**Background**

A home-furnishing chain wants a tripod floor lamp with a drum shade for British living rooms. It stands beside a sofa or reading chair. Customers take it home by car and set it up alone. It is bought as much for its looks as for its light, so it should read as furniture, not studio equipment.

**Goals**

- Fully raised, the top of the shade is 1.3 to 1.65 m above the floor. It lowers by at least 350 mm and holds at any height between.
- It stays upright on a 10 degree slope in every direction, at any height.
- The feet fit within 800 x 800 mm.
- Someone leaning on it may put 100 N along one leg. Nothing slips or bends for good, with the height locked by hand at 1 N m.
- With the shade off, the folded stand is at most 1,150 mm long.
- The whole lamp weighs at most 4 kg.
- The buyer opens, adjusts and folds it without tools, and switches it with a foot.

**Constraints**

- Volume: 20,000 a year.
- Factory cost: at most €35, bulb included.
- Supply: 230 V, through a fused BS 1363 plug.
- Use: dry rooms, IP20, to EN 60598.
- Light source: an E27 LED bulb, A60 shape, 8 W.
- The lamp holder is the usual trade part, with an M10 x 1 entry and a 40 mm threaded skirt.
- The shade is at most 480 mm across, to suit the store's cartons.
- At least 100 mm of air stays between the bulb and the shade's wall.

---

## What a lean does to a splayed leg

The hard case is 100 N along one leg. With the leg 17.5° from plumb, the floor pushes up with 100 / cos 17.5° = 105 N. On a slippery floor, the part of that force across the leg, 105 × sin 17.5° = 32 N, drives the foot outward. So I need a lock that doesn't slip and something that stops the legs from spreading.

## How far the feet reach

The slope and the floor area pull the splay in opposite directions.

| Choice | Taken | Weighed against | Why it loses |
|---|---|---|---|
| Splay | 17.5° | 10° | tips at about 8° |
| | | 25° | feet span about 1,010 mm |
| Stability | spread feet | 10° splay with ballast | needs about 0.9 kg at the feet, so over 4 kg in all |
| Leg | two sliding parts | one piece, 1,204 mm from the hinge | stand packs to 1,360 mm |
| Height lock | friction clamp | pegs in holes | holds only in steps |
| Holding the splay | spreader | stop in the hinge | 105 N × 351 mm on a 24 mm lever is 1.5 kN |
| Leg material | ash | steel tube | looks like studio equipment |

Without the cord, switch and plug, the centre of mass is near (0.8 kg × 1,310 + 1.92 × 785 + 0.75 × 330) / 3.47 = 810 mm up. It lies 194 mm inside the line between two feet.

## Tying the legs together

Three flat steel arms, pivoted 639 mm below the hinges, join the upper legs to one screw in the middle. The pull in an arm is 105 × 351 / 639 = 58 N. Because the arms hang on the upper legs, the splay is the same at every height, and each foot can be cut to stand flat.

Each arm turns on an M4 screw in a folded hinge plate. That pull bends the plate between its screw rows to about 29 × 25 / 4 / 2.6 = 70 MPa. Take out the centre screw, and the arms swing against the legs and the stand folds.

## A leg that slides and clamps

The upper leg is 45 x 31 mm and 682 mm long, with a channel 25 mm wide in its inner face. The lower leg, 24 x 22 mm, slides there for 455 mm and keeps 155 mm of overlap when drawn out. An M5 wing screw runs in a slot and pulls the lower leg against the channel's floor.

At 1 N m the clamp is 1 / (0.2 × 0.005) = 1,000 N. With friction of 0.3 on one face, that holds 300 N. A 20 mm washer spreads the clamp to about 6 MPa on the wood. The screw runs in a threaded insert, because wood threads would wear with each adjustment.

The weakest wood is the lower leg where it leaves the channel: 32 N × 510 mm on 24 × 22² / 6 gives about 8.4 MPa, low against the 100 MPa or so that ash bears in bending.

The screws of cap, collar and hinge plate sit in pilot holes at least 21 mm from the leg's ends, as is usual. At 7 mm the fittings could be 14 mm shorter, but a split running from there to the next row could free a leg and drop the lamp.

## Hub, stem and current

One casting carries all three hinges and the stem. The alternative, three welded brackets, needs a jig and welds on every lamp. Even a €20,000 die adds only €1 a lamp in its first year, so the cost aim favours the casting.

The leg's top lies 12 mm from its hinge, and the hub's furthest corner √(7² + 8²) = 10.6 mm. The leg therefore swings past with 1.4 mm to spare.

The electrics are Class II: sheathed cord, a sleeve through the steel stem, and a plastic holder. An earth would need a third core and bonding to the metal parts.

## A shade without struts

Struts between the rings would throw shadows on the lit cloth. Instead, a stiff PET liner carries the top ring, and three spokes carry the bottom one. The shade is 426 mm across over its binding and 245 mm high, which leaves packing room under 480 mm. The bulb's globe stays 176 mm from the wall, so an 8 W LED allows a plastic liner.

## Pieces and processes

The cost aim also decides the leg fittings. Each lamp has nine caps, collars and hinge plates, or 180,000 a year, so they are stamped from strip. All three legs are alike.

| Piece | Material | Process | What it asks of the shape |
|---|---|---|---|
| Hub | aluminium A380 | die cast, hinge holes drilled | 2.5 mm walls, draft |
| Stem | steel S235 tube | sawn, turned, threaded | shoulders, chamfered bore |
| Upper and lower leg | ash | sawn, routed, drilled, lacquered | round cutter ends, pilot holes |
| Cap, collar, hinge plate | steel DC01, 1.2 mm | progressive die | corners bent to 0.8 mm inside radius |
| Spreader arm | steel DC01, 2 mm | progressive die | low rib with sloping walls |
| Rings, spokes | steel S235 wire, 4 mm | rolled or bent, welded | flattened spoke ends |
| Fitter | steel DC01 | compound die | flat ring |
| Liner, cover | PET, linen | cut flat, rolled, glued | curved blanks, lapped seam |

## Bought parts and order of assembly

Bought in are the screws, nuts, washers, wing screws, inserts, binding tape, holder, shade ring, bulb, sleeve, cord grip, foot switch, and cord with moulded plug.

1. Drive the insert into the lower leg, lay the leg in its channel, and add washer and wing screw.
2. Screw on collar, cap and hinge plate, then hang the arm.
3. Clamp the stem to the hub with a toothed washer and nut. Feed the cord through grip and sleeve, wire the holder and screw it on.
4. Bolt the legs to the hub, with spring washers under heads and nuts.
5. Weld the shade frame, glue the rings into the liner, wind on the linen and bind both rims.

The buyer opens the legs, joins the arms, and fits shade, shade ring and bulb.

## Check against the brief

| Target | Verdict |
|---|---|
| 1.3 to 1.65 m high | met: 1,479 mm |
| Lowers by 350 mm, any height | met: 455 × cos 17.5° = 434 mm, stepless |
| 10° slope | met by calculation: about 13° raised, 15° lowered |
| Feet within 800 x 800 mm | met: 704 x 610 mm |
| 100 N along a leg | not met by calculation on a slippery floor: one leg loaded alone also pulls the other two arms sideways, with 58 / √3 = 33 N each. That puts 33 × 208 / 35 = 200 N on one side of a hinge plate, or about 480 MPa, and DC01 yields from 140 MPa, so the plate must be thicker or braced. Also to be tested: 300 N of grip rests on assumed friction, and the insert's hold, about 2.6 kN, is an estimate |
| Folded length 1,150 mm | met: about 1,030 mm, with the arms hanging below the feet |
| 4 kg | met by calculation: about 3.65 kg, but half of it is ash, whose density varies; to be weighed |
| No tools, foot switch | met: wing screws, hand-turned shade ring, switch on the floor; setting up alone is to be tried |
| Shade at most 480 mm | met: 426 mm |
| 100 mm of air at the bulb | met: 176 mm |
| E27 holder, BS 1363 plug | met: M10 x 1 stem, 41 mm fitter hole, 3 A fuse |
| EN 60598, IP20 | not met while the caps can cut the cord; the rest to be tested |
| Reads as furniture | to be tested with customers |
| €35 | not costed, which parts and labour must be before release; stamped fittings, identical legs and the cast hub serve it |

These weak spots stay open. Like the hinge plate, the last must change before release. The model still has it: a cord that nothing holds clear of the caps.

- The arms are ties. About 20 N down on the centre screw bends them for good: 6.7 N × 200 mm on 9.6 mm³ is 140 MPa. They need thicker steel, or the chain's consent to that limit.
- The stem has no key. Only the toothed washer and nut stop it turning. It needs a flat or pin in the hub.
- A freed leg has no outward stop short of the shade. Forcing it there can bend the shade's frame. Cap or hub must get a stop that acts sooner.
- The cord hangs freely over the rear leg and must be kept clear of the caps when folding. A steel edge could cut it and make the stand live, so the lamp itself must hold it out of their way. Where to hold it, and with how much slack, has to be tried by folding the legs.

design.py (build123d, millimetres) builds the pieces and their assembly, and ends with product, the parts list, where each made piece names the folder of its shop programs. Its other words: bodies: what moves as one, the first standing still; joins: how the copies of a body hold; joints: a tree, each at 0 in the pose drawn; after: joints that move first; holds_by: the pair that keeps a setting, or hand, or load; stops: copies that meet at the end of a range; cables: drawn only; order: each copy with the way it comes from, and how far; show: about six seconds of the product at work; comes_out: pulls right out; in_place: wound, tied or threaded where it sits; yearly: how many are made in a year; spec: the ratings, loads, sizes and flows of such a product.

FILE: design.py
import math
from build123d import *

# Stand. A leg's frame lies on its hinge: x outward, y along the hinge, z up the leg.
LEG_AZIMUTHS = (210, 330, 90)
SPLAY = 17.5  # legs from plumb
HINGE_R, HINGE_Z = 38, 1152
HINGE_HOLE = 5.3
HINGE_PLAY = 0.4  # hub between the ears, 0.16 once coated; the hinge screw draws the ears onto it
HINGE_WASHER_T = 1.2  # spring washers under head and nut
LEG_W, LEG_D, LEG_EDGE = 45, 31, 1.5
LEG_FACE = 7  # hinge to the outer face
LEG_TOP, LEG_END = 12, 694  # down the leg from the hinge; the top swings clear of the hub
CHANNEL_W, CHANNEL_TOP = 25, 84
WEB = 8  # wood under the channel
SLOT_W, SLOT_TOP, LOCK_AT = 8, 98, 579
LOWER_W, LOWER_D, LOWER_TOP = 24, 22, 539
LOCK_D, LOCK_SCREW_L = 5, 20  # wing screw M5 x 20
INSERT_D, INSERT_L, INSERT_LEAD, INSERT_SOCKET = 10, 12, 3, 3.5  # threaded insert for wood M5 x 12
INSERT_PILOT, INSERT_HOLE_L = 8, INSERT_L + 2
LOCK_WASHER_D, LOCK_WASHER_T = 20, 1.2
SCREW_D, SCREW_HEAD, SCREW_HOLE, PILOT, PILOT_SINK = 3, 6, 4.4, 2.1, 3.6  # wood screws
CAP_SCREW_L, COLLAR_SCREW_L, PLATE_SCREW_L = 16, 10, 20

# Sheet fittings
SHEET, BEND_R = 1.2, 0.8
BAND_W = LEG_W + 0.2  # inside cap and collar, with room for powder and lacquer
CAP_H, CAP_SCREW_IN, CAP_SCREWS_DOWN = 52, 6.5, (21, 45)  # screws at least 21 from the leg's ends, or the wood may split
EAR_FOOT, EAR_UP = 14, 1  # where the ear's slope meets the cap, inward of the hinge; its round end's centre above the hinge
PLATE_W, PLATE_H, BRIDGE_H, PLATE_SCREWS_UP = 46, 54, 7, (21, 46)
COLLAR_H, COLLAR_SCREW_IN = 58, 9.5
SCREW_STAGGER = 5  # the collar's screws cross the plate's so much higher
PIVOT_UP, PIVOT_OFF = 33, 6  # spreader pivot, from the leg's end and from its inner face
PIVOT_HOLE = 4.5
KNUCKLE_BEND = 125  # at both roots of a knuckle, which closes behind the pivot screw
ARM_T, ARM_W, ARM_TIP_W, ARM_NECK, EYE_CURL = 2, 24, 14, 10, 290
RIB_L, RIB_W, RIB_H = 155, 4, 1.2
WINDOW_W = ARM_W + 0.4  # the eye keeps 0.28 of play after painting
CENTRE_HOLE = 4.5

# Fasteners
HINGE_D, HINGE_SCREW_L, SPREADER_D, PIVOT_SCREW_L, CENTRE_SCREW_L = 5, 55, 4, 50, 20
PITCH = {4: 0.7, 5: 0.8}
LOCK_WING = dict(d=LOCK_D, span=22, high=11, boss_d=9, boss_h=3.8, thick=2.1)
CENTRE_WING = dict(d=SPREADER_D, span=19, high=9, boss_d=8, boss_h=3.2, thick=1.8)

# Hub and stem
HUB_H, HUB_ABOVE, HUB_REACH = 14, 6, 45  # its top lies HUB_ABOVE over the hinges
HUB_FLANK_R, HUB_CORNER_R, HUB_EDGE_R = 20, 4.5, 3.5
HUB_T, DRAFT, CORE_DRAFT, CAST_R = 2.5, 1.5, 3, 0.8  # die casting
TIE_R, TIE_T, TIE_H = 31, 1.5, 9  # a rib beside each hinge screw takes its pull
BOSS_D, BOSS_H = 32, 10
NUT_SEAT_D = 18  # inside the boss
STEM_D, STEM_L = 12, 80
STEM_BORE = 7
THREAD, THREAD_PITCH, STEM_HOLE = 10, 1, 10.2  # lamp thread M10 x 1
THREAD_UP, THREAD_DOWN, RELIEF_D, RELIEF_W = 9, 23, 8.7, 2
STEM_CHAMFER = 0.4
STEM_WASHER_T, STEM_NUT_T = 0.9, 3
HOLDER_ENTRY, HOLDER_SEAT, HOLDER_CONTACT = 10, 28, 30  # E27 holder, from its entry
SHELL_R, SHELL_Z, SHELL_PITCH = 13.35, 32.5, 3.63  # its screw shell
BULB_CAP_R = 13.15  # E27

# Shade
SHADE_D, SHADE_TOP_D, SHADE_H = 425, 405, 245
CLOTH, LINER, WIRE = 0.5, 0.4, 4
WALL_END = 1.6  # liner and cloth run past the middle of each ring
TAPE, TAPE_DOWN = 0.5, 3
TUCK = 1.8  # the tape goes round each ring and on behind it toward the liner
SNIP_W = 10  # the tape is notched at each spoke
LAP_ARC, STEP_ARC = 4, 1.5  # seams of liner and cloth, at the back: degrees of lap and of its step
FITTER_D, FITTER_HOLE, FITTER_UP = 66, 41, 42  # for the 40 mm skirt of an E27 holder
SPOKE_START, SPOKE_KNEE, SPOKE_BEND_R = 23, 36, 8
SPOKE_FLAT, FLAT_T, FLAT_W, FLAT_RUN = 8, 0.4 * WIRE, 1.96 * WIRE, 1.2 * WIRE  # end flattened for its weld

# On the floor
CORD_D = 4.5
SWITCH_AT, SWITCH_D, SWITCH_H, BUTTON_D, BUTTON_TOP = (-610, 425), 70, 19, 23, 28
BUTTON_TRAVEL, SWITCH_CORD_Z, SWITCH_ENTRY = 3, 3.5, 10
PLUG_AT, PLUG_W, PLUG_H = (-1080, 720), 48, 21

# Worked out
SIN, COS = math.sin(math.radians(SPLAY)), math.cos(math.radians(SPLAY))
LEG_BACK = LEG_FACE - LEG_D
LEG_L = LEG_END - LEG_TOP
LOWER_X = LEG_FACE - WEB - LOWER_D / 2
LOWER_L = (HINGE_Z + LOWER_X * SIN) / COS - LOWER_TOP
STROKE = LOWER_TOP - CHANNEL_TOP
SIDE = BAND_W / 2 + SHEET  # outside of cap and collar
EAR_R, EAR_H = LEG_FACE - BEND_R, LEG_TOP + EAR_UP
EAR_SLOPE = math.atan(EAR_H / EAR_FOOT) + math.asin(EAR_R / math.hypot(EAR_H, EAR_FOOT))
EAR_PEAK = (EAR_FOOT + EAR_R) * math.tan(EAR_SLOPE) - LEG_TOP  # before it is rounded
HUB_W = BAND_W - HINGE_PLAY
HUB_Z = HINGE_Z + HUB_ABOVE
KNUCKLE_SIN, KNUCKLE_COS, KNUCKLE_RADII = math.sin(math.radians(KNUCKLE_BEND)), math.cos(math.radians(KNUCKLE_BEND)), PIVOT_HOLE / 2 + SHEET + BEND_R
KNUCKLE_FLANK = (PIVOT_OFF - SHEET - BEND_R + KNUCKLE_RADII * KNUCKLE_COS) / KNUCKLE_SIN  # straight between root and loop
KNUCKLE_ROOT = KNUCKLE_RADII * KNUCKLE_SIN + KNUCKLE_FLANK * KNUCKLE_COS  # from its middle to the flat
PIVOT_X, PIVOT_AT = LEG_BACK - PIVOT_OFF, LEG_END - PIVOT_UP
ARM_L = HINGE_R + PIVOT_X * COS + PIVOT_AT * SIN
PIVOT_Z = HINGE_Z + PIVOT_X * SIN - PIVOT_AT * COS
ARM_STEP = ARM_T + 0.08  # the three tips lie on one another
ARM_TILTS = [math.degrees(k * ARM_STEP / ARM_L) for k in (1, -1, 0)]
CENTRE_Z = PIVOT_Z + PIVOT_HOLE / 2 + ARM_T / 2
CENTRE_GRIP = 2 * ARM_STEP + ARM_T + 0.08
STEM_Z = HUB_Z + BOSS_H
STEM_NUT_Z = HUB_Z - HUB_T - STEM_WASHER_T
GRIP_Z = STEM_NUT_Z - STEM_NUT_T
HOLDER_Z = STEM_Z + STEM_L
FITTER_Z = HOLDER_Z + HOLDER_SEAT
SHADE_Z = FITTER_Z - FITTER_UP
TAPER = math.degrees(math.atan((SHADE_D - SHADE_TOP_D) / 2 / SHADE_H))
LINER_OUT = WIRE / 2 + 0.05  # from the rings' centres, with glue
CLOTH_OUT = LINER_OUT + LINER
RING_R, RING_Z = SHADE_D / 2 - CLOTH - CLOTH_OUT, LINER_OUT + TAPE
RING_RISE = SHADE_H - 2 * RING_Z
TOP_RING_R = RING_R - RING_RISE * math.tan(math.radians(TAPER))
WALL_L = RING_RISE / math.cos(math.radians(TAPER))
WALL = Pos(RING_R, RING_Z) * Rot(0, 0, TAPER)  # section of the shade: on the bottom ring, y up the wall
SEAM_AZIMUTH, SPOKE_TURNS = 90, (60, 180, 300)  # the spokes are counted from the seam
SPOKE_RUN, SPOKE_DROP = RING_R - SPOKE_KNEE, FITTER_UP - WIRE / 2 - RING_Z
SPOKE_SLOPE = math.degrees(math.atan(SPOKE_DROP / SPOKE_RUN) - math.asin((WIRE + FLAT_T) / 2 / math.hypot(SPOKE_RUN, SPOKE_DROP)))
SPOKE_L = math.hypot(SPOKE_RUN, SPOKE_DROP) + 0.8  # from the knee, ending on the ring

# Screw places: (x, z) on cap and collar, (y, z) on the hinge plate. Collar and plate stand on the leg's lower end.
END = Pos(0, 0, -LEG_END)
CAP_SCREWS = [(LEG_BACK + CAP_SCREW_IN, -LEG_TOP - s) for s in CAP_SCREWS_DOWN]
COLLAR_SCREWS = [(LEG_BACK + COLLAR_SCREW_IN, s + SCREW_STAGGER) for s in PLATE_SCREWS_UP]
PLATE_SCREWS = [(k * (LEG_W + CHANNEL_W) / 4, s) for k in (1, -1) for s in PLATE_SCREWS_UP]
UP = (Align.CENTER, Align.CENTER, Align.MIN)
DOWN = (Align.CENTER, Align.CENTER, Align.MAX)


def on_sides(places, y):
    """Both side faces of a leg, z pointing out of them."""
    return [Pos(x, k * y, z) * Rot(-90 * k, 0, 0) for k in (1, -1) for x, z in places]


def on_back(places, x):
    """The inner face of a leg, z pointing out of it."""
    return [Pos(x, y, z) * Rot(0, -90, 0) for y, z in places]


# Pilot holes in an upper leg, and their depths; a screw's point goes 1 further.
PILOTS = [(place, length - SHEET - 1) for places, length in (
    (on_sides(CAP_SCREWS, LEG_W / 2), CAP_SCREW_L),
    ([END * place for place in on_sides(COLLAR_SCREWS, LEG_W / 2)], COLLAR_SCREW_L),
    ([END * place for place in on_back(PLATE_SCREWS, LEG_BACK)], PLATE_SCREW_L)) for place in places]


def make_upper_leg():
    with BuildPart() as leg:
        with BuildSketch(Plane.XY.offset(-LEG_TOP)):
            with Locations((LEG_FACE - LEG_D / 2, 0)):
                RectangleRounded(LEG_D, LEG_W, LEG_EDGE)
        extrude(amount=-LEG_L)
        with BuildSketch(Plane.YZ.offset(LEG_BACK)):  # channel, open at the lower end
            with Locations((0, -CHANNEL_TOP - LEG_L / 2)):
                SlotOverall(LEG_L, CHANNEL_W, rotation=90)
        extrude(amount=LEG_D - WEB, mode=Mode.SUBTRACT)
        with BuildSketch(Plane.YZ.offset(LEG_FACE)):  # slot; its lower end stops the wing screw
            slot_end = LOCK_AT + LOCK_D / 2
            with Locations((0, -(SLOT_TOP + slot_end) / 2)):
                SlotOverall(slot_end - SLOT_TOP, SLOT_W, rotation=90)
        extrude(amount=-WEB, mode=Mode.SUBTRACT)
        for place, depth in PILOTS:
            with Locations(place):
                CounterSinkHole(PILOT / 2, PILOT_SINK / 2, depth, 90)
    return leg.part


def make_lower_leg():
    """Origin: the middle of its top."""
    with BuildPart() as leg:
        with BuildSketch():
            RectangleRounded(LOWER_D, LOWER_W, LEG_EDGE)
        extrude(amount=-LOWER_L - LOWER_D)
        with BuildSketch(Plane.YZ):  # round top
            with Locations((0, -LOWER_L)):
                SlotOverall(2 * LOWER_L, LOWER_W, rotation=90)
                Rectangle(LOWER_W, LOWER_L)
        extrude(amount=LOWER_D, both=True, mode=Mode.INTERSECT)
        split(bisect_by=Plane((0, 0, -LOWER_L), z_dir=(SIN, 0, COS)))  # the foot stands flat
        with Locations(Pos(LOWER_D / 2, 0, LOWER_TOP - LOCK_AT) * Rot(0, 90, 0)):
            Hole(INSERT_PILOT / 2, INSERT_HOLE_L)
    return leg.part


def u_band(top, height, screws):
    """A band round the outer face and the sides of an upper leg."""
    with BuildPart() as band:
        with BuildSketch(Plane.XY.offset(top)):
            with Locations((LEG_FACE - LEG_D, 0)):
                RectangleRounded(2 * (LEG_D + SHEET), 2 * SIDE, BEND_R + SHEET)
                RectangleRounded(2 * LEG_D, BAND_W, BEND_R, mode=Mode.SUBTRACT)
        extrude(amount=-height)
        split(bisect_by=Plane.YZ.offset(LEG_BACK))
        with Locations(*on_sides(screws, SIDE)):
            CounterSinkHole(SCREW_HOLE / 2, SCREW_HEAD / 2, SHEET, 90)
    return band.part


def make_leg_cap():
    with BuildPart() as cap:
        add(u_band(-LEG_TOP, CAP_H, CAP_SCREWS))
        with BuildSketch(Plane.XZ.offset(BAND_W / 2), Plane.XZ.offset(-SIDE)) as ears:
            Polygon((-EAR_FOOT, -LEG_TOP), (EAR_R, -LEG_TOP), (EAR_R, EAR_PEAK), align=None)
            fillet(ears.vertices().sort_by(Axis.Y)[-1], EAR_R)
            Circle(HINGE_HOLE / 2, mode=Mode.SUBTRACT)
        extrude(amount=SHEET)
    return cap.part


def make_collar():
    return u_band(COLLAR_H, COLLAR_H, COLLAR_SCREWS)


def make_hinge_plate():
    x, root_r = LEG_BACK - SHEET / 2, BEND_R + SHEET / 2
    with BuildPart() as plate:
        with BuildSketch(Plane.XZ):  # flat, with a knuckle folded round the pivot screw
            with BuildLine():
                run = Line((x, 0), (x, PIVOT_UP - KNUCKLE_ROOT))
                for radius, angle, straight in ((root_r, KNUCKLE_BEND, KNUCKLE_FLANK), ((PIVOT_HOLE + SHEET) / 2, -2 * KNUCKLE_BEND, KNUCKLE_FLANK),
                                                (root_r, KNUCKLE_BEND, PLATE_H - PIVOT_UP - KNUCKLE_ROOT)):
                    bend = JernArc(run @ 1, run % 1, radius, angle)
                    run = Line(bend @ 1, bend @ 1 + (bend % 1) * straight)
            trace(line_width=SHEET)
        extrude(amount=PLATE_W / 2, both=True)
        with Locations((LEG_BACK, 0, 0)):  # window for the arm's eye, under the bridge
            Box(LEG_D, WINDOW_W, PLATE_H - BRIDGE_H, align=UP, mode=Mode.SUBTRACT)
        with Locations(*on_back(PLATE_SCREWS, LEG_BACK - SHEET)):
            CounterSinkHole(SCREW_HOLE / 2, SCREW_HEAD / 2, SHEET, 90)
    return plate.part


def make_spreader_arm():
    """Origin: the middle of the eye; the arm points along -x."""
    under = PIVOT_HOLE / 2
    with BuildPart() as arm:
        with BuildSketch(Plane.XY.offset(under)):
            w, tip = ARM_W / 2, ARM_TIP_W / 2
            Polygon((0, w), (-ARM_NECK, w), (-ARM_L, tip), (-ARM_L, -tip), (-ARM_NECK, -w), (0, -w), align=None)
            with Locations((-ARM_L, 0)):
                Circle(tip)
                Circle(CENTRE_HOLE / 2, mode=Mode.SUBTRACT)
        extrude(amount=ARM_T)
        with BuildSketch(Plane.YZ):  # curled eye
            with Locations((0, under + ARM_T / 2)):
                Rectangle(ARM_W, ARM_T)
        revolve(axis=Axis.Y, revolution_arc=EYE_CURL)
        for z, mode in ((under + ARM_T, Mode.ADD), (under, Mode.SUBTRACT)):  # embossed rib
            with BuildSketch(Plane.XY.offset(z)):
                with Locations((-ARM_L / 2, 0)):
                    SlotOverall(RIB_L + 2 * RIB_H, RIB_W + 2 * RIB_H)
            extrude(amount=RIB_H, taper=45, mode=mode)
    return arm.part


def hub_outline(inset=0):
    with BuildSketch() as outline:
        with PolarLocations(0, 3, LEG_AZIMUTHS[0]):
            Rectangle(HUB_REACH - inset, HUB_W - 2 * inset, align=(Align.MIN, Align.CENTER))
        fillet(outline.vertices().sort_by_distance((0, 0, 0))[:3], HUB_FLANK_R + inset)
        fillet(outline.vertices().sort_by_distance((0, 0, 0))[-6:], HUB_CORNER_R - inset)
    return outline.sketch


def hub_form(inset, angle):
    """The three arms, outside or inside, as a solid below z = 0."""
    with BuildPart() as form:
        with BuildSketch(Plane.XY.offset(-HUB_H)):
            add(hub_outline(inset))
        extrude(amount=HUB_H - inset)
        draft(form.faces().group_by(Axis.Z)[1], Plane.XY.offset(-HUB_H), angle)
        fillet(form.edges().group_by(Axis.Z)[-1], HUB_EDGE_R - inset)
    return form.part


def hub_outside():
    with BuildPart() as outside:
        add(hub_form(0, DRAFT))
        Cone(BOSS_D / 2, BOSS_D / 2 - BOSS_H * math.tan(math.radians(DRAFT)), BOSS_H, align=UP)
        fillet([e for e in outside.edges().filter_by(GeomType.CIRCLE) if e.is_closed], CAST_R)
    return outside.part


def hub_room():
    """What the core leaves hollow."""
    lean, seat = math.tan(math.radians(CORE_DRAFT)), BOSS_H + HUB_T
    with BuildPart() as room:
        add(hub_form(HUB_T, CORE_DRAFT))
        with BuildSketch(*[Plane.XZ.rotated((0, 0, a)) for a in LEG_AZIMUTHS]):
            with Locations((TIE_R, -HUB_T - TIE_H / 2)):
                Trapezoid(TIE_T + 2 * TIE_H * lean, TIE_H, 90 - CORE_DRAFT, rotation=180)
        extrude(amount=HUB_W / 2, both=True, mode=Mode.SUBTRACT)
        fillet(room.edges(Select.NEW).filter_by_position(Axis.Z, 0.1 - HUB_T - TIE_H, 0), CAST_R)
        with BuildSketch(Plane.XZ) as groove:  # the boss is cored out round the nut's seat
            with Locations((NUT_SEAT_D / 2, -HUB_T)):
                Trapezoid((BOSS_D - NUT_SEAT_D) / 2 - HUB_T, BOSS_H, 90 - CORE_DRAFT, align=Align.MIN)
            fillet(groove.vertices().group_by(Axis.Y)[-1], CAST_R)
        revolve(axis=Axis.Z)
        with Locations((0, 0, -HUB_T)):
            Cone(STEM_HOLE / 2 + seat * lean, STEM_HOLE / 2, seat, align=UP)
    return room.part


def make_hub():
    with BuildPart() as hub:
        add(hub_outside())
        add(hub_room(), mode=Mode.SUBTRACT)
        with Locations(*[Rot(0, 0, a) * Pos(HINGE_R, 0, -HUB_ABOVE) * Rot(90, 0, 0) for a in LEG_AZIMUTHS]):
            Cylinder(HINGE_HOLE / 2, BAND_W, mode=Mode.SUBTRACT)
    return hub.part


def make_stem():
    """Origin: the shoulder that stands on the boss."""
    with BuildPart() as stem:
        with Locations((0, 0, -THREAD_DOWN)):
            Cylinder(THREAD / 2, THREAD_DOWN, align=UP)
        Cylinder(STEM_D / 2, STEM_L, align=UP)
        with Locations((0, 0, STEM_L)):
            Cylinder(RELIEF_D / 2, RELIEF_W, align=UP)
        with Locations((0, 0, STEM_L + RELIEF_W)):
            Cylinder(THREAD / 2, THREAD_UP - RELIEF_W, align=UP)
        Hole(STEM_BORE / 2)
        ends = stem.edges().group_by(Axis.Z)
        chamfer(ends[0] + ends[-1], STEM_CHAMFER)
    return stem.part


def make_bottom_ring():
    with BuildPart() as ring:
        Torus(RING_R, WIRE / 2)
    return ring.part


def make_top_ring():
    with BuildPart() as ring:
        Torus(TOP_RING_R, WIRE / 2)
    return ring.part


def make_spoke():
    flat = Plane(Pos(SPOKE_KNEE, 0) * Rot(0, 90 + SPOKE_SLOPE, 0)).offset(SPOKE_L - SPOKE_FLAT)
    neck = flat.offset(-FLAT_RUN)
    with BuildPart() as spoke:
        with BuildLine(Plane.XZ):
            FilletPolyline((SPOKE_START, 0), (SPOKE_KNEE, 0), (neck.origin.X, neck.origin.Z), radius=SPOKE_BEND_R)
        with BuildSketch(Plane.YZ.offset(SPOKE_START)):
            Circle(WIRE / 2)
        sweep()
        with BuildSketch(neck):
            Circle(WIRE / 2)
        with BuildSketch(flat) as end:
            Rectangle(FLAT_T, FLAT_W)
        loft()
        extrude(end.sketch, SPOKE_FLAT)
    return spoke.part


def make_fitter():
    with BuildPart() as fitter:
        Cylinder(FITTER_D / 2, SHEET, align=UP)
        Hole(FITTER_HOLE / 2)
    return fitter.part


def wall_plane(angle):
    """A section of the shade, at an angle from its seam."""
    return Plane(Rot(0, 0, angle) * Plane.XZ.location * WALL)


def wall_section(angle, inside, thickness, short):
    """A layer of the wall that ends `short` of the middle of each ring."""
    with BuildSketch(wall_plane(angle)) as section:
        with Locations((inside, short)):
            Rectangle(thickness, WALL_L - 2 * short, align=Align.MIN)
    return section.sketch


def lapped_cone(inside, thickness, step):
    """One turn of a flat blank. Between the bindings its end steps out (1) or in (-1) and is glued over its start."""
    with BuildPart() as cone:
        revolve(wall_section(0, inside, thickness, -WALL_END), Axis.Z, 360 - STEP_ARC)
        lap = wall_section(0, inside + step * thickness, thickness, TAPE_DOWN)
        loft([wall_section(-STEP_ARC, inside, thickness, TAPE_DOWN), lap])
        revolve(lap, Axis.Z, LAP_ARC)
    return cone.part


def make_shade_liner():
    return lapped_cone(LINER_OUT, LINER, -1)


def make_shade_cover():
    return lapped_cone(CLOTH_OUT, CLOTH, 1)


# Bought parts
def turned(*outline):
    with BuildPart() as part:
        with BuildSketch(Plane.XZ):
            Polygon(*outline, align=None)
        revolve(axis=Axis.Z)
    return part.part


def rim_section(grow):
    """A ring and the edges of liner and cloth, as the tape lies round them."""
    r, outside = LINER_OUT + grow, CLOTH_OUT + CLOTH + grow
    with BuildSketch() as rim:
        Polygon((0, -r), (outside, -r), (outside, TAPE_DOWN), (TUCK, TAPE_DOWN), (TUCK, r), (0, r), align=None)
        fillet(rim.vertices().group_by(Axis.X)[-1].sort_by(Axis.Y)[0], LINER + grow)
        Circle(r)
    return rim.sketch


def make_binding(place, snips=()):
    with BuildPart() as tape:
        revolve(wall_plane(0).location * place * (rim_section(TAPE) - rim_section(0)), Axis.Z)
        for turn in snips:
            with Locations(wall_plane(turn).location * Pos(LINER_OUT, TAPE)):
                Box(2 * WIRE, WIRE, SNIP_W, align=(Align.MAX, Align.MIN, Align.CENTER), mode=Mode.SUBTRACT)
    return tape.part


def make_washer(bore, d, t):
    with BuildPart() as washer:
        Cylinder(d / 2, t, align=UP)
        Hole(bore / 2)
    return washer.part


def cross_recess(top, size):
    with BuildPart() as recess:
        with BuildSketch(Plane.XZ, Plane.YZ):
            Polygon((-size / 2, top), (0, top - size * 0.6), (size / 2, top), align=None)
        extrude(amount=size / 10, both=True)
    return recess.part


def make_wood_screw(length):
    r, head = SCREW_D / 2, SCREW_HEAD / 2
    with BuildPart() as screw:
        add(turned((0, -length), (r, 1.2 * SCREW_D - length), (r, r - head), (head, 0), (0, 0)))
        add(cross_recess(0, SCREW_D), mode=Mode.SUBTRACT)
    return screw.part

def make_pan_screw(d, length, head_d, head_h):
    with BuildPart() as screw:
        Cylinder(head_d / 2, head_h, align=UP)
        fillet(screw.edges().sort_by(Axis.Z)[-1], 0.55 * head_h)
        Cylinder(d / 2, length, align=DOWN)
        add(cross_recess(head_h, d), mode=Mode.SUBTRACT)
    return screw.part


def make_nut(d, flats, t):
    with BuildPart() as nut:
        with BuildSketch():
            RegularPolygon(flats / 2, 6, major_radius=False)
            Circle(d / 2, mode=Mode.SUBTRACT)
        extrude(amount=t)
    return nut.part

def make_dome_nut(d, flats):
    with BuildPart() as nut:
        Cylinder(0.475 * flats, 2 * d, align=UP)
        fillet(nut.edges().sort_by(Axis.Z)[-1], 0.47 * flats)
        add(make_nut(d, flats, 0.8 * d))
        Cylinder(d / 2, 1.5 * d, align=UP, mode=Mode.SUBTRACT)
    return nut.part


def make_wing(d, span, high, boss_d, boss_h, thick, shank=0):
    """A wing nut, or with a shank a wing screw."""
    with BuildPart() as wing:
        with BuildSketch(Plane.XZ) as ear:
            Polygon((0.55 * d, 0.15 * boss_h), (0.3 * span, 0.25 * boss_h), (span / 2, 0.6 * high), (span / 2, high), (0.34 * span, high), (0.55 * d, 0.8 * boss_h), align=None)
            fillet([v for v in ear.vertices() if v.Y > boss_h], 0.06 * span)
            mirror(about=Plane.YZ)
        extrude(amount=thick / 2, both=True)
        Cone(boss_d / 2, 0.42 * boss_d, boss_h, align=UP)
        if shank:
            Cylinder(d / 2, shank, align=DOWN)
        else:
            Hole(d / 2)
    return wing.part


def make_lock_insert():  # wood thread outside, M5 inside
    with BuildPart() as insert:
        Cylinder(INSERT_D / 2, INSERT_L, align=DOWN)
        Hole(LOCK_D / 2)
        with BuildSketch():
            RegularPolygon(LOCK_D / 2 + 0.1, 6, major_radius=False)
        extrude(amount=-INSERT_SOCKET, mode=Mode.SUBTRACT)
    return insert.part


def make_holder_body():  # E27, entry M10 x 1, skirt M40 x 2.5
    floor = HOLDER_CONTACT - 1.5
    with BuildPart() as body:
        add(turned((5, 0), (8, 0), (8, 7), (17, 10), (22, 16), (22, HOLDER_SEAT), (20, HOLDER_SEAT), (20, 60), (17, 60), (17, 52), (13.8, 52),
                   (13.8, floor), (2, floor), (2, 22), (17, 22), (15, 13), (3, HOLDER_ENTRY), (5, HOLDER_ENTRY)))
        with Locations((SHELL_R, 0, SHELL_Z)):  # way of the neutral core
            Cylinder(1.5, 12, align=DOWN, mode=Mode.SUBTRACT)
    return body.part


def make_holder_contacts():  # screw shell and centre contact
    with BuildPart() as contacts:
        with Locations((0, 0, SHELL_Z)):
            add(make_washer(2 * SHELL_R, 27.6, 19.5))
        with Locations((0, 0, HOLDER_CONTACT)):
            Cylinder(3.5, 1.5, align=DOWN)
    return contacts.part


def make_shade_ring():
    with BuildPart() as ring:
        Cylinder(28.5, 3, align=UP)
        Cylinder(22.5, 9, align=UP)
        with PolarLocations(22.5, 16):
            Cylinder(0.9, 9, align=UP)
        Hole(20)
    return ring.part


def make_bulb_cap():  # E27
    return turned((0, 0), (4, 0), (10.5, 4), (BULB_CAP_R, 6), (BULB_CAP_R, 23), (0, 23))


def make_bulb_housing():
    with BuildPart() as housing:
        with BuildSketch(Plane.XZ):
            with BuildLine():
                Polyline((25.4, 62), (0, 62), (0, 23), (14.5, 23))
                TangentArc((14.5, 23), (25.4, 62), tangent=(0, 1))
            make_face()
        revolve(axis=Axis.Z)
    return housing.part


def make_bulb_globe():  # A60
    with BuildPart() as globe:
        with Locations((0, 0, 78)):
            Sphere(30)
            Sphere(28.8, mode=Mode.SUBTRACT)
        split(bisect_by=Plane.XY.offset(62))
    return globe.part


GRIP_THREAD, GRIP_H, GRIP_SCREW_Z = 8, 20, 14.5
GRIP_SCREW = Pos(CORD_D / 2, 0, GRIP_SCREW_Z) * Rot(0, 90, 0)


def make_cord_grip():
    with BuildPart() as grip:
        add(turned((5, 0), (6.5, 0), (6.5, GRIP_H - 1.5), (5, GRIP_H), (3.6, GRIP_H), (3, GRIP_H - 0.6), (3, GRIP_THREAD), (5, GRIP_THREAD)))
        with Locations(GRIP_SCREW * Pos(0, 0, -1)):
            Cylinder(2, 7, align=UP, mode=Mode.SUBTRACT)
    return grip.part


def make_grip_screw():
    with BuildPart() as screw:
        Cylinder(2, 5, align=UP)
        with Locations((0, 0, 5)):
            Box(0.8, 4, 2, mode=Mode.SUBTRACT)
    return screw.part


def make_switch_housing():
    r, rim = SWITCH_D / 2, 6
    with BuildPart() as housing:
        with BuildSketch(Plane.XZ) as half:
            with BuildLine():
                Polyline((r, rim), (r, 0), (0, 0), (0, SWITCH_H))
                TangentArc((0, SWITCH_H), (r, rim), tangent=(1, 0))
            make_face()
            fillet(half.vertices().group_by(Axis.X)[-1], 2)
        revolve(axis=Axis.Z)
        with Locations((0, 0, SWITCH_H / 2 - BUTTON_TRAVEL)):
            Cylinder(BUTTON_D / 2 + 0.2, SWITCH_H, align=UP, mode=Mode.SUBTRACT)
        with Locations((0, 0, SWITCH_CORD_Z)), PolarLocations(r, 2):  # cord entries
            Cylinder(CORD_D / 2, 2 * SWITCH_ENTRY, rotation=(0, 90, 0), mode=Mode.SUBTRACT)
    return housing.part


def make_switch_button():
    with BuildPart() as button:
        with Locations((0, 0, SWITCH_H / 2)):
            Cylinder(BUTTON_D / 2, BUTTON_TOP - SWITCH_H / 2, align=UP)
        fillet(button.edges().sort_by(Axis.Z)[-1], 1.5)
    return button.part


def make_plug():  # BS 1363, lying on its back
    with BuildPart() as plug:
        with BuildSketch() as back:
            Trapezoid(PLUG_W + 2, PLUG_W, 80, rotation=90)
            fillet(back.vertices(), 8)
        extrude(amount=PLUG_H)
        fillet(plug.edges().group_by(Axis.Z)[0], 4)
        with Locations((-11.1, 0, PLUG_H)):
            Box(8, 4, 22.7, align=UP)
        with Locations((11.1, 11.1, PLUG_H), (11.1, -11.1, PLUG_H)):
            Box(4, 6.35, 17.7, align=UP)
    return plug.part


LEGS = [Rot(0, 0, a) * Pos(HINGE_R, 0, HINGE_Z) * Rot(0, -SPLAY, 0) for a in LEG_AZIMUTHS]
ARMS = [Rot(0, 0, a) * Pos(ARM_L, 0, PIVOT_Z) * Rot(0, tilt, 0) for a, tilt in zip(LEG_AZIMUTHS, ARM_TILTS)]
LOCKS = [leg * Pos(LEG_FACE, 0, -LOCK_AT) * Rot(0, 90, 0) for leg in LEGS]
SHADE = Pos(0, 0, SHADE_Z) * Rot(0, 0, SEAM_AZIMUTH)
GRIP = Pos(0, 0, GRIP_Z) * Rot(0, 0, -90) * Rot(180, 0, 0)
BULB = Pos(0, 0, HOLDER_Z + HOLDER_CONTACT)
SLEEVE_Z = GRIP_Z - GRIP_THREAD

if __name__ == "__main__":
    upper_leg, lower_leg, cap, collar = make_upper_leg(), make_lower_leg(), make_leg_cap(), make_collar()
    plate, arm, spoke = make_hinge_plate(), make_spreader_arm(), make_spoke()
    cap_screw, collar_screw, plate_screw = make_wood_screw(CAP_SCREW_L), make_wood_screw(COLLAR_SCREW_L), make_wood_screw(PLATE_SCREW_L)
    hinge_screw, hinge_nut = make_pan_screw(HINGE_D, HINGE_SCREW_L, 9.5, 3.7), make_dome_nut(HINGE_D, 8)
    pivot_screw, pivot_nut = make_pan_screw(SPREADER_D, PIVOT_SCREW_L, 8, 3.1), make_dome_nut(SPREADER_D, 7)
    hinge_washer, lock_washer = make_washer(5.1, 9.2, HINGE_WASHER_T), make_washer(5.3, LOCK_WASHER_D, LOCK_WASHER_T)
    insert, lock_screw = make_lock_insert(), make_wing(**LOCK_WING, shank=LOCK_SCREW_L)
    assembly = Compound(children=[
        Pos(0, 0, HUB_Z) * make_hub(),  # Hub-1
        Pos(0, 0, STEM_Z) * make_stem(),  # Stem-1
        Pos(0, 0, STEM_NUT_Z) * make_washer(10.5, 18, STEM_WASHER_T),  # Toothed washer-1
        Pos(0, 0, STEM_NUT_Z) * Rot(180, 0, 0) * make_nut(THREAD, 14, STEM_NUT_T),  # Stem nut-1
        *[leg * upper_leg for leg in LEGS],  # Upper leg
        *[leg * Pos(LOWER_X, 0, -LOWER_TOP) * lower_leg for leg in LEGS],  # Lower leg
        *[leg * cap for leg in LEGS],  # Leg cap
        *[leg * END * collar for leg in LEGS],  # Collar
        *[leg * END * plate for leg in LEGS],  # Hinge plate
        *[place * arm for place in ARMS],  # Spreader arm
        *[leg * place * cap_screw for leg in LEGS for place in on_sides(CAP_SCREWS, SIDE)],  # Cap screw
        *[leg * END * place * collar_screw for leg in LEGS for place in on_sides(COLLAR_SCREWS, SIDE)],  # Collar screw
        *[leg * END * place * plate_screw for leg in LEGS for place in on_back(PLATE_SCREWS, LEG_BACK - SHEET)],  # Plate screw
        *[leg * place * hinge_washer for leg in LEGS for place in on_sides([(0, 0)], SIDE)],  # Hinge washer
        *[leg * Pos(0, -SIDE - HINGE_WASHER_T, 0) * Rot(90, 0, 0) * hinge_screw for leg in LEGS],  # Hinge screw
        *[leg * Pos(0, SIDE + HINGE_WASHER_T, 0) * Rot(-90, 0, 0) * hinge_nut for leg in LEGS],  # Hinge nut
        *[leg * Pos(PIVOT_X, PLATE_W / 2, -PIVOT_AT) * Rot(-90, 0, 0) * pivot_screw for leg in LEGS],  # Pivot screw
        *[leg * Pos(PIVOT_X, -PLATE_W / 2, -PIVOT_AT) * Rot(90, 0, 0) * pivot_nut for leg in LEGS],  # Pivot nut
        *[lock * Pos(0, 0, -WEB) * insert for lock in LOCKS],  # Lock insert
        *[lock * lock_washer for lock in LOCKS],  # Lock washer
        *[lock * Pos(0, 0, LOCK_WASHER_T) * Rot(0, 0, 90) * lock_screw for lock in LOCKS],  # Lock wing screw
        Pos(0, 0, CENTRE_Z + CENTRE_GRIP / 2) * Rot(0, 0, -20) * make_wing(**CENTRE_WING, shank=CENTRE_SCREW_L),  # Centre wing screw-1
        Pos(0, 0, CENTRE_Z - CENTRE_GRIP / 2) * Rot(0, 0, 20) * Rot(180, 0, 0) * make_wing(**CENTRE_WING),  # Centre wing nut-1
        Pos(0, 0, HOLDER_Z) * make_holder_body(),  # Lamp holder-1
        Pos(0, 0, HOLDER_Z) * make_holder_contacts(),  # Lamp holder contacts-1
        Pos(0, 0, SLEEVE_Z) * make_washer(6, 6.8, HOLDER_Z + HOLDER_ENTRY - SLEEVE_Z),  # Cord sleeve-1
        GRIP * make_cord_grip(),  # Cord grip-1
        GRIP * GRIP_SCREW * make_grip_screw(),  # Cord grip screw-1
        Pos(0, 0, FITTER_Z) * make_fitter(),  # Fitter-1
        *[SHADE * Rot(0, 0, turn) * Pos(0, 0, FITTER_UP - WIRE / 2) * spoke for turn in SPOKE_TURNS],  # Spoke
        SHADE * Pos(0, 0, RING_Z) * make_bottom_ring(),  # Bottom ring-1
        SHADE * Pos(0, 0, RING_Z + RING_RISE) * make_top_ring(),  # Top ring-1
        SHADE * make_shade_liner(),  # Shade liner-1
        SHADE * make_shade_cover(),  # Shade cover-1
        SHADE * make_binding(Pos(0, 0), SPOKE_TURNS),  # Bottom binding-1
        SHADE * make_binding(Pos(0, WALL_L) * Rot(180, 0, 0)),  # Top binding-1
        Pos(0, 0, FITTER_Z + SHEET) * make_shade_ring(),  # Shade ring-1
        BULB * make_bulb_cap(),  # Bulb cap-1
        BULB * make_bulb_housing(),  # Bulb housing-1
        BULB * make_bulb_globe(),  # Bulb globe-1
        Pos(*SWITCH_AT) * make_switch_housing(),  # Foot switch-1
        Pos(*SWITCH_AT) * make_switch_button(),  # Foot switch button-1
        Pos(*PLUG_AT) * Rot(0, 0, 180) * make_plug(),  # Plug-1
    ])

BLACK, WOOD, DARK, LINEN = "#302e2d paint", "teak", "blackened steel", "#efe6dc fabric"  # ash under a lacquer tinted to a teak tone
HOLDER_UNIT = "plastic E27 lamp holder with threaded skirt, M10x1 entry with locking screw, 250 V 4 A, double insulated"
BULB_UNIT = "LED bulb E27, A60, 8 W, 230 V"
SWITCH_UNIT = "round in-line foot switch, latching, 2 A 250 V, with cord clamps"
BINDING = {"bought": "linen bias binding tape 18 mm, off the roll", "material": "fabric", "finish": LINEN, "grams": 4}
GRIP_UNIT = "nylon female cord grip M10 x 1, thread 8 mm"


def made(name, material, finish, **more):
    return {name: {"folder": name.lower().replace(" ", "_"), "material": material, "finish": finish, **more}}


def thread(male, d, pitch, start, end):
    return {"male": male, "d": d, "pitch": pitch, "from": [0, 0, start], "to": [0, 0, end]}


def point(frame, x=0, y=0, z=0):
    return list((frame * Pos(x, y, z)).position)


def way(frame, x=0, y=0, z=0):
    return list((frame * Pos(x, y, z)).position - frame.position)


def copies(name, n, each):
    """The copies of a piece on leg n."""
    return [f"{name}-{(n - 1) * each + k + 1}" for k in range(each)]


def put(names, direction, travel):
    return {"put": [names] if isinstance(names, str) else names, "from": direction, "travel": travel}


ABOVE, BELOW, LEFT, RIGHT = [0, 0, 1], [0, 0, -1], [-1, 0, 0], [1, 0, 0]
bodies, joints, stops, leg_groups, leg_steps = {"frame": ["Hub-1"]}, [], [], [], []
FOLD_OUT, FOLD_IN, ARM_DOWN, ARM_UP = -95.6, 16.58, -109.9, 73.2
LOOSENED = 180
NUT_OFF, SCREW_OUT = 200 * 360, 80
UNDONE = {"centre nut": NUT_OFF, "centre screw": SCREW_OUT}
HANGING = {f"arm {n}": -90 - SPLAY for n in (1, 2, 3)}
for n, (leg, lock, pivot, tilt) in enumerate(zip(LEGS, LOCKS, ARMS, ARM_TILTS), 1):
    outward, inward, left, right = way(leg, x=1), way(leg, x=-1), way(leg, y=1), way(leg, y=-1)
    cap_screws, collar_screws, plate_screws = (copies(name, n, 4) for name in ("Cap screw", "Collar screw", "Plate screw"))
    washers = copies("Hinge washer", n, 2)
    bodies[f"leg {n}"] = [f"{name}-{n}" for name in ("Upper leg", "Leg cap", "Collar", "Hinge plate", "Pivot screw", "Pivot nut", "Hinge screw", "Hinge nut")] + washers + cap_screws + collar_screws + plate_screws
    bodies[f"lower leg {n}"] = [f"Lower leg-{n}", f"Lock insert-{n}", f"Lock washer-{n}"]
    bodies[f"lock {n}"] = [f"Lock wing screw-{n}"]
    bodies[f"arm {n}"] = [f"Spreader arm-{n}"]
    others_aside = {f"arm {m}": 60 if other > tilt else -60 for m, other in enumerate(ARM_TILTS, 1) if m != n}
    joints += [
        # the spreader sets the splay; a freed leg is steadied by its ears' grip on the hub, and has no stop outward short of the shade
        {"name": f"fold {n}", "type": "hinge", "on": "frame", "moves": f"leg {n}", "at": point(leg), "axis": left, "range": [FOLD_OUT, FOLD_IN],
         "after": {**UNDONE, **HANGING, **{f"fold {m}": FOLD_IN for m in (1, 2, 3) if m != n}}, "holds_by": ["Hub-1", f"Leg cap-{n}"], "lifted": True},
        {"name": f"slide {n}", "type": "slide", "on": f"leg {n}", "moves": f"lower leg {n}", "at": point(lock), "axis": way(leg, z=1), "range": [0, STROKE],
         "after": {f"lock {n}": LOOSENED}, "holds_by": [f"Lower leg-{n}", f"Upper leg-{n}"], "lifted": True},
        # the wing screw draws the lower leg against the channel's floor
        {"name": f"lock {n}", "type": "screw", "on": f"lower leg {n}", "moves": f"lock {n}", "at": point(lock), "axis": outward, "pitch": PITCH[LOCK_D], "range": [0, 14 * 360], "comes_out": True},
        {"name": f"arm {n}", "type": "hinge", "on": f"leg {n}", "moves": f"arm {n}", "at": point(pivot), "axis": left, "range": [ARM_DOWN - tilt, ARM_UP - tilt],
         "after": {**UNDONE, **others_aside}, "holds_by": [f"Spreader arm-{n}", ("Centre wing screw-1", "Centre wing nut-1", "Spreader arm-1")[n - 1]]}]
    stops += [{"joint": f"slide {n}", "at": 0, "between": [f"Lock wing screw-{n}", f"Upper leg-{n}"]},
              {"joint": f"slide {n}", "at": STROKE, "between": [f"Lower leg-{n}", f"Upper leg-{n}"]},
              {"joint": f"fold {n}", "at": FOLD_IN, "between": [f"Pivot screw-{n}", f"Pivot nut-{n % 3 + 1}"]},
              {"joint": f"arm {n}", "at": ARM_DOWN - tilt, "between": [f"Spreader arm-{n}", f"Lower leg-{n}"]},
              {"joint": f"arm {n}", "at": ARM_UP - tilt, "between": [f"Spreader arm-{n}", f"Lower leg-{n}"]}]
    leg_groups.append({"group": f"leg {n}", "steps": [
        {"put": [f"Lower leg-{n}"]}, put(f"Lock insert-{n}", outward, 15), put(f"Upper leg-{n}", outward, 40),
        put(f"Lock washer-{n}", outward, 10), put(f"Lock wing screw-{n}", outward, 25),
        put([f"Collar-{n}", f"Leg cap-{n}"], outward, 40), put(cap_screws[:2] + collar_screws[:2], left, 20), put(cap_screws[2:] + collar_screws[2:], right, 20),
        put(f"Hinge plate-{n}", inward, 10), put(plate_screws, inward, 25),
        put(f"Spreader arm-{n}", inward, 15), put(f"Pivot screw-{n}", left, 55), put(f"Pivot nut-{n}", right, 10)]})
    leg_steps += [put(f"@leg {n}", way(pivot, x=1), 60), put(washers[0], left, 5), put(washers[1], right, 5),
                  put(f"Hinge screw-{n}", right, 60), put(f"Hinge nut-{n}", left, 10)]

SX, SY = SWITCH_AT
CORD_END = [0, 0, HOLDER_Z + HOLDER_ENTRY + 3]
product = {
    "name": "Tripod floor lamp",
    "yearly": 20000,
    "pieces": {
        **made("Hub", "aluminium A380", BLACK),
        **made("Stem", "mild steel S235", BLACK, threads=[thread(True, THREAD, THREAD_PITCH, -THREAD_DOWN, -3), thread(True, THREAD, THREAD_PITCH, STEM_L + RELIEF_W, STEM_L + THREAD_UP)]),
        **made("Upper leg", "ash", WOOD),
        **made("Lower leg", "ash", WOOD),
        **made("Leg cap", "steel DC01", BLACK),
        **made("Collar", "steel DC01", BLACK),
        **made("Hinge plate", "steel DC01", BLACK),
        **made("Spreader arm", "steel DC01", BLACK),
        **made("Fitter", "steel DC01", "white paint"),
        **made("Spoke", "mild steel S235", "white paint"),
        **made("Bottom ring", "mild steel S235", "white paint"),
        **made("Top ring", "mild steel S235", "white paint"),
        **made("Shade liner", "PET", "white plastic", flexible=True),
        **made("Shade cover", "fabric", LINEN),
        "Bottom binding": BINDING, "Top binding": BINDING,
        "Cap screw": {"bought": f"WOOD {SCREW_D}x{CAP_SCREW_L}", "finish": DARK},
        "Collar screw": {"bought": f"WOOD {SCREW_D}x{COLLAR_SCREW_L}", "finish": DARK},
        "Plate screw": {"bought": f"WOOD {SCREW_D}x{PLATE_SCREW_L}", "finish": DARK},
        "Hinge screw": {"bought": f"ISO7045 M{HINGE_D}x{HINGE_SCREW_L}", "finish": DARK},
        "Hinge nut": {"bought": "DIN1587 M5", "finish": DARK},
        "Hinge washer": {"bought": "spring lock washer M5, DIN 127 B, 5.1 x 9.2 x 1.2", "material": "spring steel", "finish": DARK, "grams": 0.4},
        "Pivot screw": {"bought": "pan head screw DIN 7985 M4 x 50 with locking patch", "material": "mild steel", "finish": DARK, "grams": 5, "threads": [thread(True, SPREADER_D, PITCH[SPREADER_D], -PIVOT_SCREW_L, 0)]},
        "Pivot nut": {"bought": "DIN1587 M4", "finish": DARK},
        "Lock insert": {"bought": "screw-in insert nut M5 x 12, wood thread 10 x 3, hexagon drive, no flange", "material": "zinc alloy", "finish": "zinc", "grams": 1.2,
                        "threads": [thread(False, LOCK_D, PITCH[LOCK_D], -INSERT_L, -INSERT_SOCKET), thread(True, INSERT_D, -INSERT_LEAD, 0, -INSERT_L)]},
        "Lock washer": {"bought": "penny washer M5, 20 x 1.2", "material": "mild steel", "finish": DARK, "grams": 2.8},
        "Lock wing screw": {"bought": "wing screw, American form, M5 x 20, steel", "material": "mild steel", "finish": DARK, "grams": 5.5, "threads": [thread(True, LOCK_D, PITCH[LOCK_D], -LOCK_SCREW_L, 0)]},
        "Centre wing screw": {"bought": "wing screw, American form, M4 x 20, steel", "material": "mild steel", "finish": DARK, "grams": 3.5, "threads": [thread(True, SPREADER_D, PITCH[SPREADER_D], -CENTRE_SCREW_L, 0)]},
        "Centre wing nut": {"bought": "wing nut, American form, M4, span 19, steel", "material": "mild steel", "finish": DARK, "grams": 1.7, "threads": [thread(False, SPREADER_D, PITCH[SPREADER_D], 0, CENTRE_WING["boss_h"])]},
        "Toothed washer": {"bought": "toothed lock washer DIN 6797 M10", "material": "spring steel", "finish": "zinc steel", "grams": 1},
        "Stem nut": {"bought": "thin panel nut M10x1, hexagon 14, 3 thick, brass", "material": "brass", "finish": "nickel", "grams": 2.5, "threads": [thread(False, THREAD, THREAD_PITCH, 0, STEM_NUT_T)]},
        "Lamp holder": {"bought": HOLDER_UNIT, "material": "PBT-GF30 V0", "finish": "black plastic", "grams": 32, "threads": [thread(False, THREAD, THREAD_PITCH, 0, HOLDER_ENTRY), thread(True, 40, 2.5, 60, HOLDER_SEAT)]},
        "Lamp holder contacts": {"bought": HOLDER_UNIT, "material": "brass", "finish": "brass", "grams": 8.5, "threads": [thread(False, 2 * SHELL_R, SHELL_PITCH, 52, 34)]},
        "Shade ring": {"bought": "shade ring E27, 57 x 9, M40x2.5", "material": "pbt, glass-filled", "finish": "black plastic", "grams": 9, "threads": [thread(False, 40, 2.5, 0, 9)]},
        "Bulb cap": {"bought": BULB_UNIT, "material": "brass, nickel-plated", "finish": "nickel", "grams": 6, "threads": [thread(True, 2 * SHELL_R, SHELL_PITCH, 23, 6)]},
        "Bulb housing": {"bought": BULB_UNIT, "material": "pbt over aluminium", "finish": "white plastic", "grams": 18},
        "Bulb globe": {"bought": BULB_UNIT, "material": "pc", "finish": "opal white", "grams": 12},
        "Cord sleeve": {"bought": "PVC insulating sleeve 6 x 0.4", "material": "pvc", "finish": "black plastic", "grams": 1.2},
        "Cord grip": {"bought": GRIP_UNIT, "material": "pa6", "finish": "black plastic", "grams": 2, "threads": [thread(False, THREAD, THREAD_PITCH, 0, GRIP_THREAD)]},
        "Cord grip screw": {"bought": GRIP_UNIT, "material": "pa6", "finish": "black plastic", "grams": 0.1},
        "Foot switch": {"bought": SWITCH_UNIT, "material": "abs", "finish": "black plastic", "grams": 35},
        "Foot switch button": {"bought": SWITCH_UNIT, "material": "abs", "finish": "black plastic", "grams": 4},
        "Plug": {"bought": "mains plug BS 1363, 3 A fuse, moulded on a double insulated cord 2 x 0.75 mm2, class II", "material": "pvc", "finish": "black plastic", "grams": 45},
    },
    "bodies": {**bodies, "centre screw": ["Centre wing screw-1"], "centre nut": ["Centre wing nut-1"], "button": ["Foot switch button-1"],
               "bulb": ["Bulb cap-1", "Bulb housing-1", "Bulb globe-1"]},

    "joins": [*[[f"Spoke-{n}", other, "weld"] for n in (1, 2, 3) for other in ("Fitter-1", "Bottom ring-1")],  # resistance welds
              *[["Shade liner-1", f"{rim} ring-1", "glue"] for rim in ("Bottom", "Top")],
              *[[f"{rim} binding-1", other, "glue"] for rim in ("Bottom", "Top") for other in (f"{rim} ring-1", "Shade cover-1")],
              ["Shade cover-1", "Shade liner-1", "glue"],
              ["Bulb globe-1", "Bulb housing-1", "glue"]],  # as bought

    "joints": joints + [
        {"name": "centre screw", "type": "slide", "on": "arm 1", "moves": "centre screw", "at": [0, 0, CENTRE_Z], "axis": ABOVE, "range": [0, SCREW_OUT], "after": {"centre nut": NUT_OFF}, "comes_out": True, "holds_by": ["Centre wing screw-1", "Centre wing nut-1"]},
        {"name": "centre nut", "type": "screw", "on": "centre screw", "moves": "centre nut", "at": [0, 0, CENTRE_Z], "axis": BELOW, "pitch": PITCH[SPREADER_D], "range": [0, NUT_OFF], "comes_out": True},
        {"name": "bulb", "type": "screw", "on": "frame", "moves": "bulb", "at": point(BULB), "axis": ABOVE, "pitch": SHELL_PITCH, "range": [0, 9 * 360], "comes_out": True},
        {"name": "button", "type": "slide", "on": "frame", "moves": "button", "at": [SX, SY, BUTTON_TOP], "axis": BELOW, "range": [0, BUTTON_TRAVEL]}],
    "stops": stops,
    "cables": [
        # Class II, so no earth: the sheathed cord lies in a sleeve through the stem, and its cores part only inside the plastic holder.
        # From the grip it hangs freely over the rear leg and runs along the floor to the switch; its points ride on that leg
        {"d": CORD_D, "finish": "black rubber", "through": [
            ["frame", CORD_END, BELOW], ["frame", [0, 0, GRIP_Z - GRIP_H], BELOW], ["frame", [8, 9, 1103], [0.3, 0.3, -1]],
            ["leg 3", [21, 35, 1042], [0.15, 0.45, -1]], ["leg 3", [27, 80, 957], [0, 0.55, -1]], ["leg 3", [27, 140, 852], [0, 0.55, -1]],
            ["leg 3", [23, 190, 774], [-0.2, 0.5, -1]], ["leg 3", [-2, 228, 672], [-0.1, 0.33, -1]], ["leg 3", [0, 335, 330], [0, 0.3, -1]], ["leg 3", [3, 405, 95], [0, 0.3, -1]],
            ["frame", [-12, 425, 35], [-0.7, 0.3, -1]], ["frame", [-85, 440, CORD_D / 2], LEFT], ["frame", [-250, 432, CORD_D / 2], LEFT], ["frame", [-440, 462, CORD_D / 2], LEFT],
            ["frame", [SX + SWITCH_D / 2, SY, SWITCH_CORD_Z], LEFT], ["frame", [SX + SWITCH_D / 2 - SWITCH_ENTRY, SY, SWITCH_CORD_Z], LEFT]]},
        # 1.2 m from the switch, which breaks the live core, to the fused plug
        {"d": CORD_D, "finish": "black rubber", "through": [
            ["frame", [SX - SWITCH_D / 2 + SWITCH_ENTRY, SY, SWITCH_CORD_Z], LEFT], ["frame", [SX - SWITCH_D / 2, SY, SWITCH_CORD_Z], LEFT],
            ["frame", [-745, 480, CORD_D / 2], [-1, 0.3, 0]], ["frame", [-1350, 520, CORD_D / 2], LEFT], ["frame", [-1350, PLUG_AT[1], CORD_D / 2], RIGHT],
            ["frame", [PLUG_AT[0] - PLUG_W / 2, PLUG_AT[1], PLUG_H / 2], RIGHT]]},
        # live to the centre contact, neutral to the screw shell
        {"d": 2, "finish": "brown plastic", "through": [["frame", CORD_END, ABOVE], ["frame", [0, 0, HOLDER_Z + HOLDER_CONTACT - 1.5], ABOVE]]},
        {"d": 2, "finish": "blue plastic", "through": [["frame", CORD_END, [1, 0, 1]], ["frame", [SHELL_R, 0, HOLDER_Z + 22], ABOVE], ["frame", [SHELL_R, 0, HOLDER_Z + SHELL_Z], ABOVE]]}],
    "order": [
        {"put": ["Hub-1"]}, put("Stem-1", ABOVE, 30), put("Toothed washer-1", BELOW, 20), put("Stem nut-1", BELOW, 20),
        # the cord is fed through grip and sleeve and wired before the holder is closed; the holder goes on in one step
        put(["Cord grip-1", "Cord grip screw-1"], BELOW, 20), put("Cord sleeve-1", ABOVE, 120), put(["Lamp holder-1", "Lamp holder contacts-1"], ABOVE, 15),
        *leg_groups, *leg_steps, put("Centre wing screw-1", ABOVE, 25), put("Centre wing nut-1", BELOW, 20),
        {"group": "shade frame", "steps": [{"put": ["Fitter-1"]}, put(["Spoke-1", "Spoke-2", "Spoke-3"], BELOW, 10), put("Bottom ring-1", BELOW, 10)]},
        # the rings are glued into the lapped liner; the flat-cut cloth is wound on, glued and lapped; tape is glued on each rim and tucked round its ring
        {"group": "shade", "steps": [{"put": ["Shade liner-1"]}, put("Top ring-1", BELOW, 260), put("@shade frame", BELOW, 60),
                                     *[{"put": [name], "in_place": "wound"} for name in ("Shade cover-1", "Bottom binding-1", "Top binding-1")]]},
        put("@shade", ABOVE, 90), put("Shade ring-1", ABOVE, 40), put(["Bulb cap-1", "Bulb housing-1", "Bulb globe-1"], ABOVE, 40),
        put(["Foot switch-1", "Foot switch button-1"], ABOVE, 30), put("Plug-1", ABOVE, 30)],
    "show": [
        {"move": {"button": BUTTON_TRAVEL}, "seconds": 0.3}, {"light": True, "seconds": 0.5}, {"move": {"button": 0}, "seconds": 0.3},
        {"move": {f"lock {n}": LOOSENED for n in (1, 2, 3)}, "seconds": 0.6}, {"move": {f"slide {n}": STROKE for n in (1, 2, 3)}, "seconds": 1.8},
        {"move": {f"slide {n}": 0 for n in (1, 2, 3)}, "seconds": 1.8}, {"move": {f"lock {n}": 0 for n in (1, 2, 3)}, "seconds": 0.6}],
    "spec": {"volts": 230, "watts": 8, "ip": 20, "size": [None, None, 1480], "grams": 3650, "loads": [{"joint": "slide 1", "newtons": 100}]},
}
